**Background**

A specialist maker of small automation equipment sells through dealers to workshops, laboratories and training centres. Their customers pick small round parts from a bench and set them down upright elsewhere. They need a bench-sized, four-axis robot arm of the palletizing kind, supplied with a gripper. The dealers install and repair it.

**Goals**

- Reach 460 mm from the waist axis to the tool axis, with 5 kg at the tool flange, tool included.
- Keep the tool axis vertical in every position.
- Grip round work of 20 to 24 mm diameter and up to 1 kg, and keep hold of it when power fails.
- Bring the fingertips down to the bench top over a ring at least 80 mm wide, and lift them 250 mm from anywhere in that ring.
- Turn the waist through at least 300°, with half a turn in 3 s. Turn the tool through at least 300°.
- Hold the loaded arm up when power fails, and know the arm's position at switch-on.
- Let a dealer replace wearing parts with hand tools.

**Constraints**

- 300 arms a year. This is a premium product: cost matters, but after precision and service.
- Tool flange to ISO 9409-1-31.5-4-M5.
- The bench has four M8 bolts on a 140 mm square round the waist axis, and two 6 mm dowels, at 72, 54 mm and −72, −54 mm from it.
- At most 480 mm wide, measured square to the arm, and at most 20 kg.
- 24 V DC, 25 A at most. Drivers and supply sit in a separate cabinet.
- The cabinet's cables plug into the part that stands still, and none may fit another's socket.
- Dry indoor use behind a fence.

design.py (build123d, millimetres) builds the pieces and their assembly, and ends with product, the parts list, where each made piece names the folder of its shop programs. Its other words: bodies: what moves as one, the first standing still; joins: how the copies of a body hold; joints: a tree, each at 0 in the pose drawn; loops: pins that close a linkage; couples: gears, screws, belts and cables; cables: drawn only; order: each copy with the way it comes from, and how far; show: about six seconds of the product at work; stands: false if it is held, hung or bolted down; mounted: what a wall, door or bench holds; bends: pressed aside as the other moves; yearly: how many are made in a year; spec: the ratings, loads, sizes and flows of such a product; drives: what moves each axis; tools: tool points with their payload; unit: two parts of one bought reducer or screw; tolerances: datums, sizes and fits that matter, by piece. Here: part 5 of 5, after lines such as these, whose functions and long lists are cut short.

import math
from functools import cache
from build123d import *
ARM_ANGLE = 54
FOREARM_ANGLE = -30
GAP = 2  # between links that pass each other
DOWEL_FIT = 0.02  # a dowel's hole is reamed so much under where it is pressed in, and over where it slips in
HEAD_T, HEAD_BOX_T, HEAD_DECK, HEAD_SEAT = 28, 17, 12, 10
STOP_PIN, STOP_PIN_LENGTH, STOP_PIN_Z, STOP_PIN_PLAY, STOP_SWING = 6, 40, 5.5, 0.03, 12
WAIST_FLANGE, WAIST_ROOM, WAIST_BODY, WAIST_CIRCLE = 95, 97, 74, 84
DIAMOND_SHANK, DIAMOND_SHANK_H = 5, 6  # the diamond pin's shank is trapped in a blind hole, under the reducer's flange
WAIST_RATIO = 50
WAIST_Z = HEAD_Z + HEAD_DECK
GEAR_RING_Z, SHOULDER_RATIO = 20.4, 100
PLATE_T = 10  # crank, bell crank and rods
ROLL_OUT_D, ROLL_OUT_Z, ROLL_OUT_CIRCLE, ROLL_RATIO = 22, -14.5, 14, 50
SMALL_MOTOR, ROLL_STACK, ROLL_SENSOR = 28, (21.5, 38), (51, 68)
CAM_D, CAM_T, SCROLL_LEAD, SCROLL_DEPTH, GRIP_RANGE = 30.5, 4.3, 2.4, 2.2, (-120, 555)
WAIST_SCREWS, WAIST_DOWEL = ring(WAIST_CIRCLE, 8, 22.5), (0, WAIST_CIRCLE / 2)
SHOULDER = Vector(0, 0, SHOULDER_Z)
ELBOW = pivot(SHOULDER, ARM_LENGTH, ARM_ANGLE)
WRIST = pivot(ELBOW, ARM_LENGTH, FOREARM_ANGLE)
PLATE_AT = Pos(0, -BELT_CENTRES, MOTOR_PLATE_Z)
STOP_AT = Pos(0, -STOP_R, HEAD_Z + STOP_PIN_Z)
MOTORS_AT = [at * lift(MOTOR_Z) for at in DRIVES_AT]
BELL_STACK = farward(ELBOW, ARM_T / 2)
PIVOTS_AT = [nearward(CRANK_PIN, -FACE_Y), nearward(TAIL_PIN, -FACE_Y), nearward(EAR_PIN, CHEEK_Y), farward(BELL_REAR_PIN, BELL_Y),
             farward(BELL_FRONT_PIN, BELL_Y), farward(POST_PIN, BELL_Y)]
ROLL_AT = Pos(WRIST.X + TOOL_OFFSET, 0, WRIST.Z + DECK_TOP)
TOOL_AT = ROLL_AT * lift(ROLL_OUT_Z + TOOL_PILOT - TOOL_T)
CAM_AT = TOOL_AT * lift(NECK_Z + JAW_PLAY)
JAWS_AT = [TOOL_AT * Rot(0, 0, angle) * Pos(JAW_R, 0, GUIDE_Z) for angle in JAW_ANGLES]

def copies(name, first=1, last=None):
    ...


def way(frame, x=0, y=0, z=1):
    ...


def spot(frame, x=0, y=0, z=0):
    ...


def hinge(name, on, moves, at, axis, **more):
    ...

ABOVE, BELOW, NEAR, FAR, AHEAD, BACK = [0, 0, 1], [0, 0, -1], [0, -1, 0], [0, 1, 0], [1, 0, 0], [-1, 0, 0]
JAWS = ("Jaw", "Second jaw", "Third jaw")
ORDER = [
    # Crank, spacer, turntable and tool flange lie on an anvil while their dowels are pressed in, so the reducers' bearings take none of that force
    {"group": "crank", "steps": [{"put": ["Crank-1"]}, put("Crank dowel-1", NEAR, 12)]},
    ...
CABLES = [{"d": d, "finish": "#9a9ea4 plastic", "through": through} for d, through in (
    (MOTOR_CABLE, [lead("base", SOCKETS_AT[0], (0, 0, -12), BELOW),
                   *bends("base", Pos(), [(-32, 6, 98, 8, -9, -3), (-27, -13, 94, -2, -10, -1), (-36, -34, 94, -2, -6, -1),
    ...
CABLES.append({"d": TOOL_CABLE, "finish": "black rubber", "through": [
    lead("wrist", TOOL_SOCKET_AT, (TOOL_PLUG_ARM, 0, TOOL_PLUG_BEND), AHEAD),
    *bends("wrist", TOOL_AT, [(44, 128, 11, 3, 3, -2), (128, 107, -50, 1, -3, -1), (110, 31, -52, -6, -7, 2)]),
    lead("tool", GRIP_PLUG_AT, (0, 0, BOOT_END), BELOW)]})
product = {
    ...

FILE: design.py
    "joints": [
        hinge("waist", "base", "turret", (0, 0, WAIST_Z), ABOVE, range=[-80, 260]),
        # The controller also keeps the angle between the two arms within 35 to 145 degrees; the crank's lug stops it at 29 and 148.
        # The lobes of arm spacer and crank meet their pads 1 degree past each end of these two ranges
        hinge("shoulder", "turret", "lower arm", SHOULDER, NEAR, range=[10 - ARM_ANGLE, 120 - ARM_ANGLE]),
        hinge("crank", "turret", "crank", SHOULDER, NEAR, range=[-80 - FOREARM_ANGLE, 20 - FOREARM_ANGLE]),
        hinge("elbow", "lower arm", "forearm", ELBOW, NEAR),
        hinge("crank pin", "crank", "drive rod", spot(PIVOTS_AT[0], z=GAP + PLATE_T / 2), NEAR),
        hinge("ear pin", "turret", "lower rod", spot(PIVOTS_AT[2], z=GAP + PLATE_T / 2), NEAR),
        hinge("bell pivot", "forearm", "bell crank", spot(BELL_STACK, z=GAP + PLATE_T / 2), NEAR),
        hinge("bell pin", "bell crank", "upper rod", spot(PIVOTS_AT[4], z=GAP + PLATE_T / 2), NEAR),
        hinge("wrist pivot", "forearm", "wrist", WRIST, NEAR),
        hinge("roll", "wrist", "tool", spot(ROLL_AT), ABOVE, range=[-90, 270]),  # half a turn each way from where the lead's two ends face alike
        hinge("grip", "tool", "cam", spot(CAM_AT), ABOVE, range=list(GRIP_RANGE)),
        *({"name": f"jaw {n}", "type": "slide", "on": "tool", "moves": f"jaw {n}", "at": spot(at), "axis": way(at, 1, 0, 0)}
          for n, at in enumerate(JAWS_AT, 1)),
        hinge("stop lever", "base", "stop lever", spot(STOP_AT), FAR, range=[-STOP_SWING, STOP_SWING], holds_by=["Waist stop-1", "Stop lever-1"]),
        hinge("waist input", "base", "waist input", (0, 0, WAIST_Z), ABOVE),
        hinge("waist rotor", "base", "waist rotor", spot(PLATE_AT), ABOVE),
        hinge("arm rotor", "turret", "arm rotor", spot(MOTORS_AT[1]), NEAR),
        hinge("crank rotor", "turret", "crank rotor", spot(MOTORS_AT[0]), NEAR),
        hinge("roll rotor", "wrist", "roll rotor", spot(ROLL_AT, z=ROLL_STACK[0]), ABOVE),
    ],
    "loops": [
        *({"between": pair_of_bodies, "at": spot(PIVOTS_AT[n - 1], z=GAP + PLATE_T / 2), "axis": NEAR}
          for n, pair_of_bodies in ((2, ["drive rod", "forearm"]), (4, ["lower rod", "bell crank"]), (6, ["upper rod", "wrist"]))),
    ],
    "bends": [[buffer, "Stop lever-1"] for buffer in copies("Waist stop", 1, 2)],
    "couples": [
        {"follows": "waist input", "drive": "waist", "ratio": -WAIST_RATIO, "between": ["Waist wave generator-1", "Waist flexspline-1"],
         "unit": True},
        {"follows": "waist rotor", "drive": "waist input", "between": ["Motor pulley-1", "Reducer pulley-1"], "belt": "Belt-1"},
        {"follows": "arm rotor", "drive": "shoulder", "ratio": -SHOULDER_RATIO, "between": ["Wave generator-2", "Flexspline-2"], "unit": True},
        {"follows": "crank rotor", "drive": "crank", "ratio": -SHOULDER_RATIO, "between": ["Wave generator-1", "Flexspline-1"], "unit": True},
        {"follows": "roll rotor", "drive": "roll", "ratio": -ROLL_RATIO, "between": ["Roll motor rotor-1", "Roll flexspline-1"], "unit": True},
        *({"follows": f"jaw {n}", "drive": "grip", "ratio": -SCROLL_LEAD / 360, "between": [f"{name}-1", "Grip cam-1"]}
          for n, name in enumerate(JAWS, 1)),
    ],
    "drives": [
        {"joint": "waist", "by": ["Waist motor stator-1", "Waist motor rotor-1"], "rated": 25, "peak": 56, "speed": 90, "brake": False},
        {"joint": "shoulder", "by": ["Motor stator-2", "Motor rotor-2"], "rated": 40, "peak": 82, "speed": 60, "brake": True},
        {"joint": "crank", "by": ["Motor stator-1", "Motor rotor-1"], "rated": 40, "peak": 82, "speed": 60, "brake": True},
        {"joint": "roll", "by": ["Roll motor stator-1", "Roll motor rotor-1"], "rated": 3, "peak": 3.3, "speed": 180, "brake": False},
        {"joint": "grip", "by": ["Grip motor-1", "Grip motor output-1"], "rated": 0.75, "peak": 1.2, "speed": 360, "brake": False},
    ],
    "tools": [{"on": "Tool flange-1", "at": spot(TOOL_AT), "payload_kg": 5}],
    "cables": CABLES,
    "order": ORDER,
    "show": [
        {"move": {"shoulder": -22, "crank": -18, "grip": -45}, "seconds": 1},
        {"move": {"grip": 330}, "seconds": 1.5},
        {"move": {"shoulder": 25, "crank": 12}, "seconds": 1},
        {"move": {"waist": 110, "roll": 70}, "seconds": 1.4},
        {"move": {"shoulder": -12, "crank": -32}, "seconds": 0.9},
        {"move": {"grip": 150}, "seconds": 0.75},
        {"move": {"shoulder": 10, "crank": 8, "grip": 0}, "seconds": 0.7},
        {"move": {"waist": 0, "roll": 0, "shoulder": 0, "crank": 0}, "seconds": 1.4},
    ],
    # The waist reducer's seat is bored, and its pin's hole reamed, in one set-up
    "tolerances": {"Base head": {"general": "ISO 2768-mK", "datums": [[WAIST_CIRCLE / 2, 0, HEAD_DECK], [WAIST_BODY / 2, 0, HEAD_DECK / 2]],
                                 "features": [{"at": [x, y, HEAD_DECK - DIAMOND_SHANK_H / 2], "d": d, "size": "H7", "position": 0.03}
                                              for x, y, d in ((0, 0, WAIST_BODY), (*WAIST_DOWEL, DIAMOND_SHANK - DOWEL_FIT))]}},
    "stands": False,
    "mounted": ["Base foot-1"],
    "spec": {
        "grams": 14000,
        "volts": 24,
        "mates": [["Tool flange-1", "PCD 31.5"], ["Base foot-1", "holes 140"]],
        "loads": [{"on": "Tool flange-1", "newtons": 50, "way": BELOW}],
    },
}
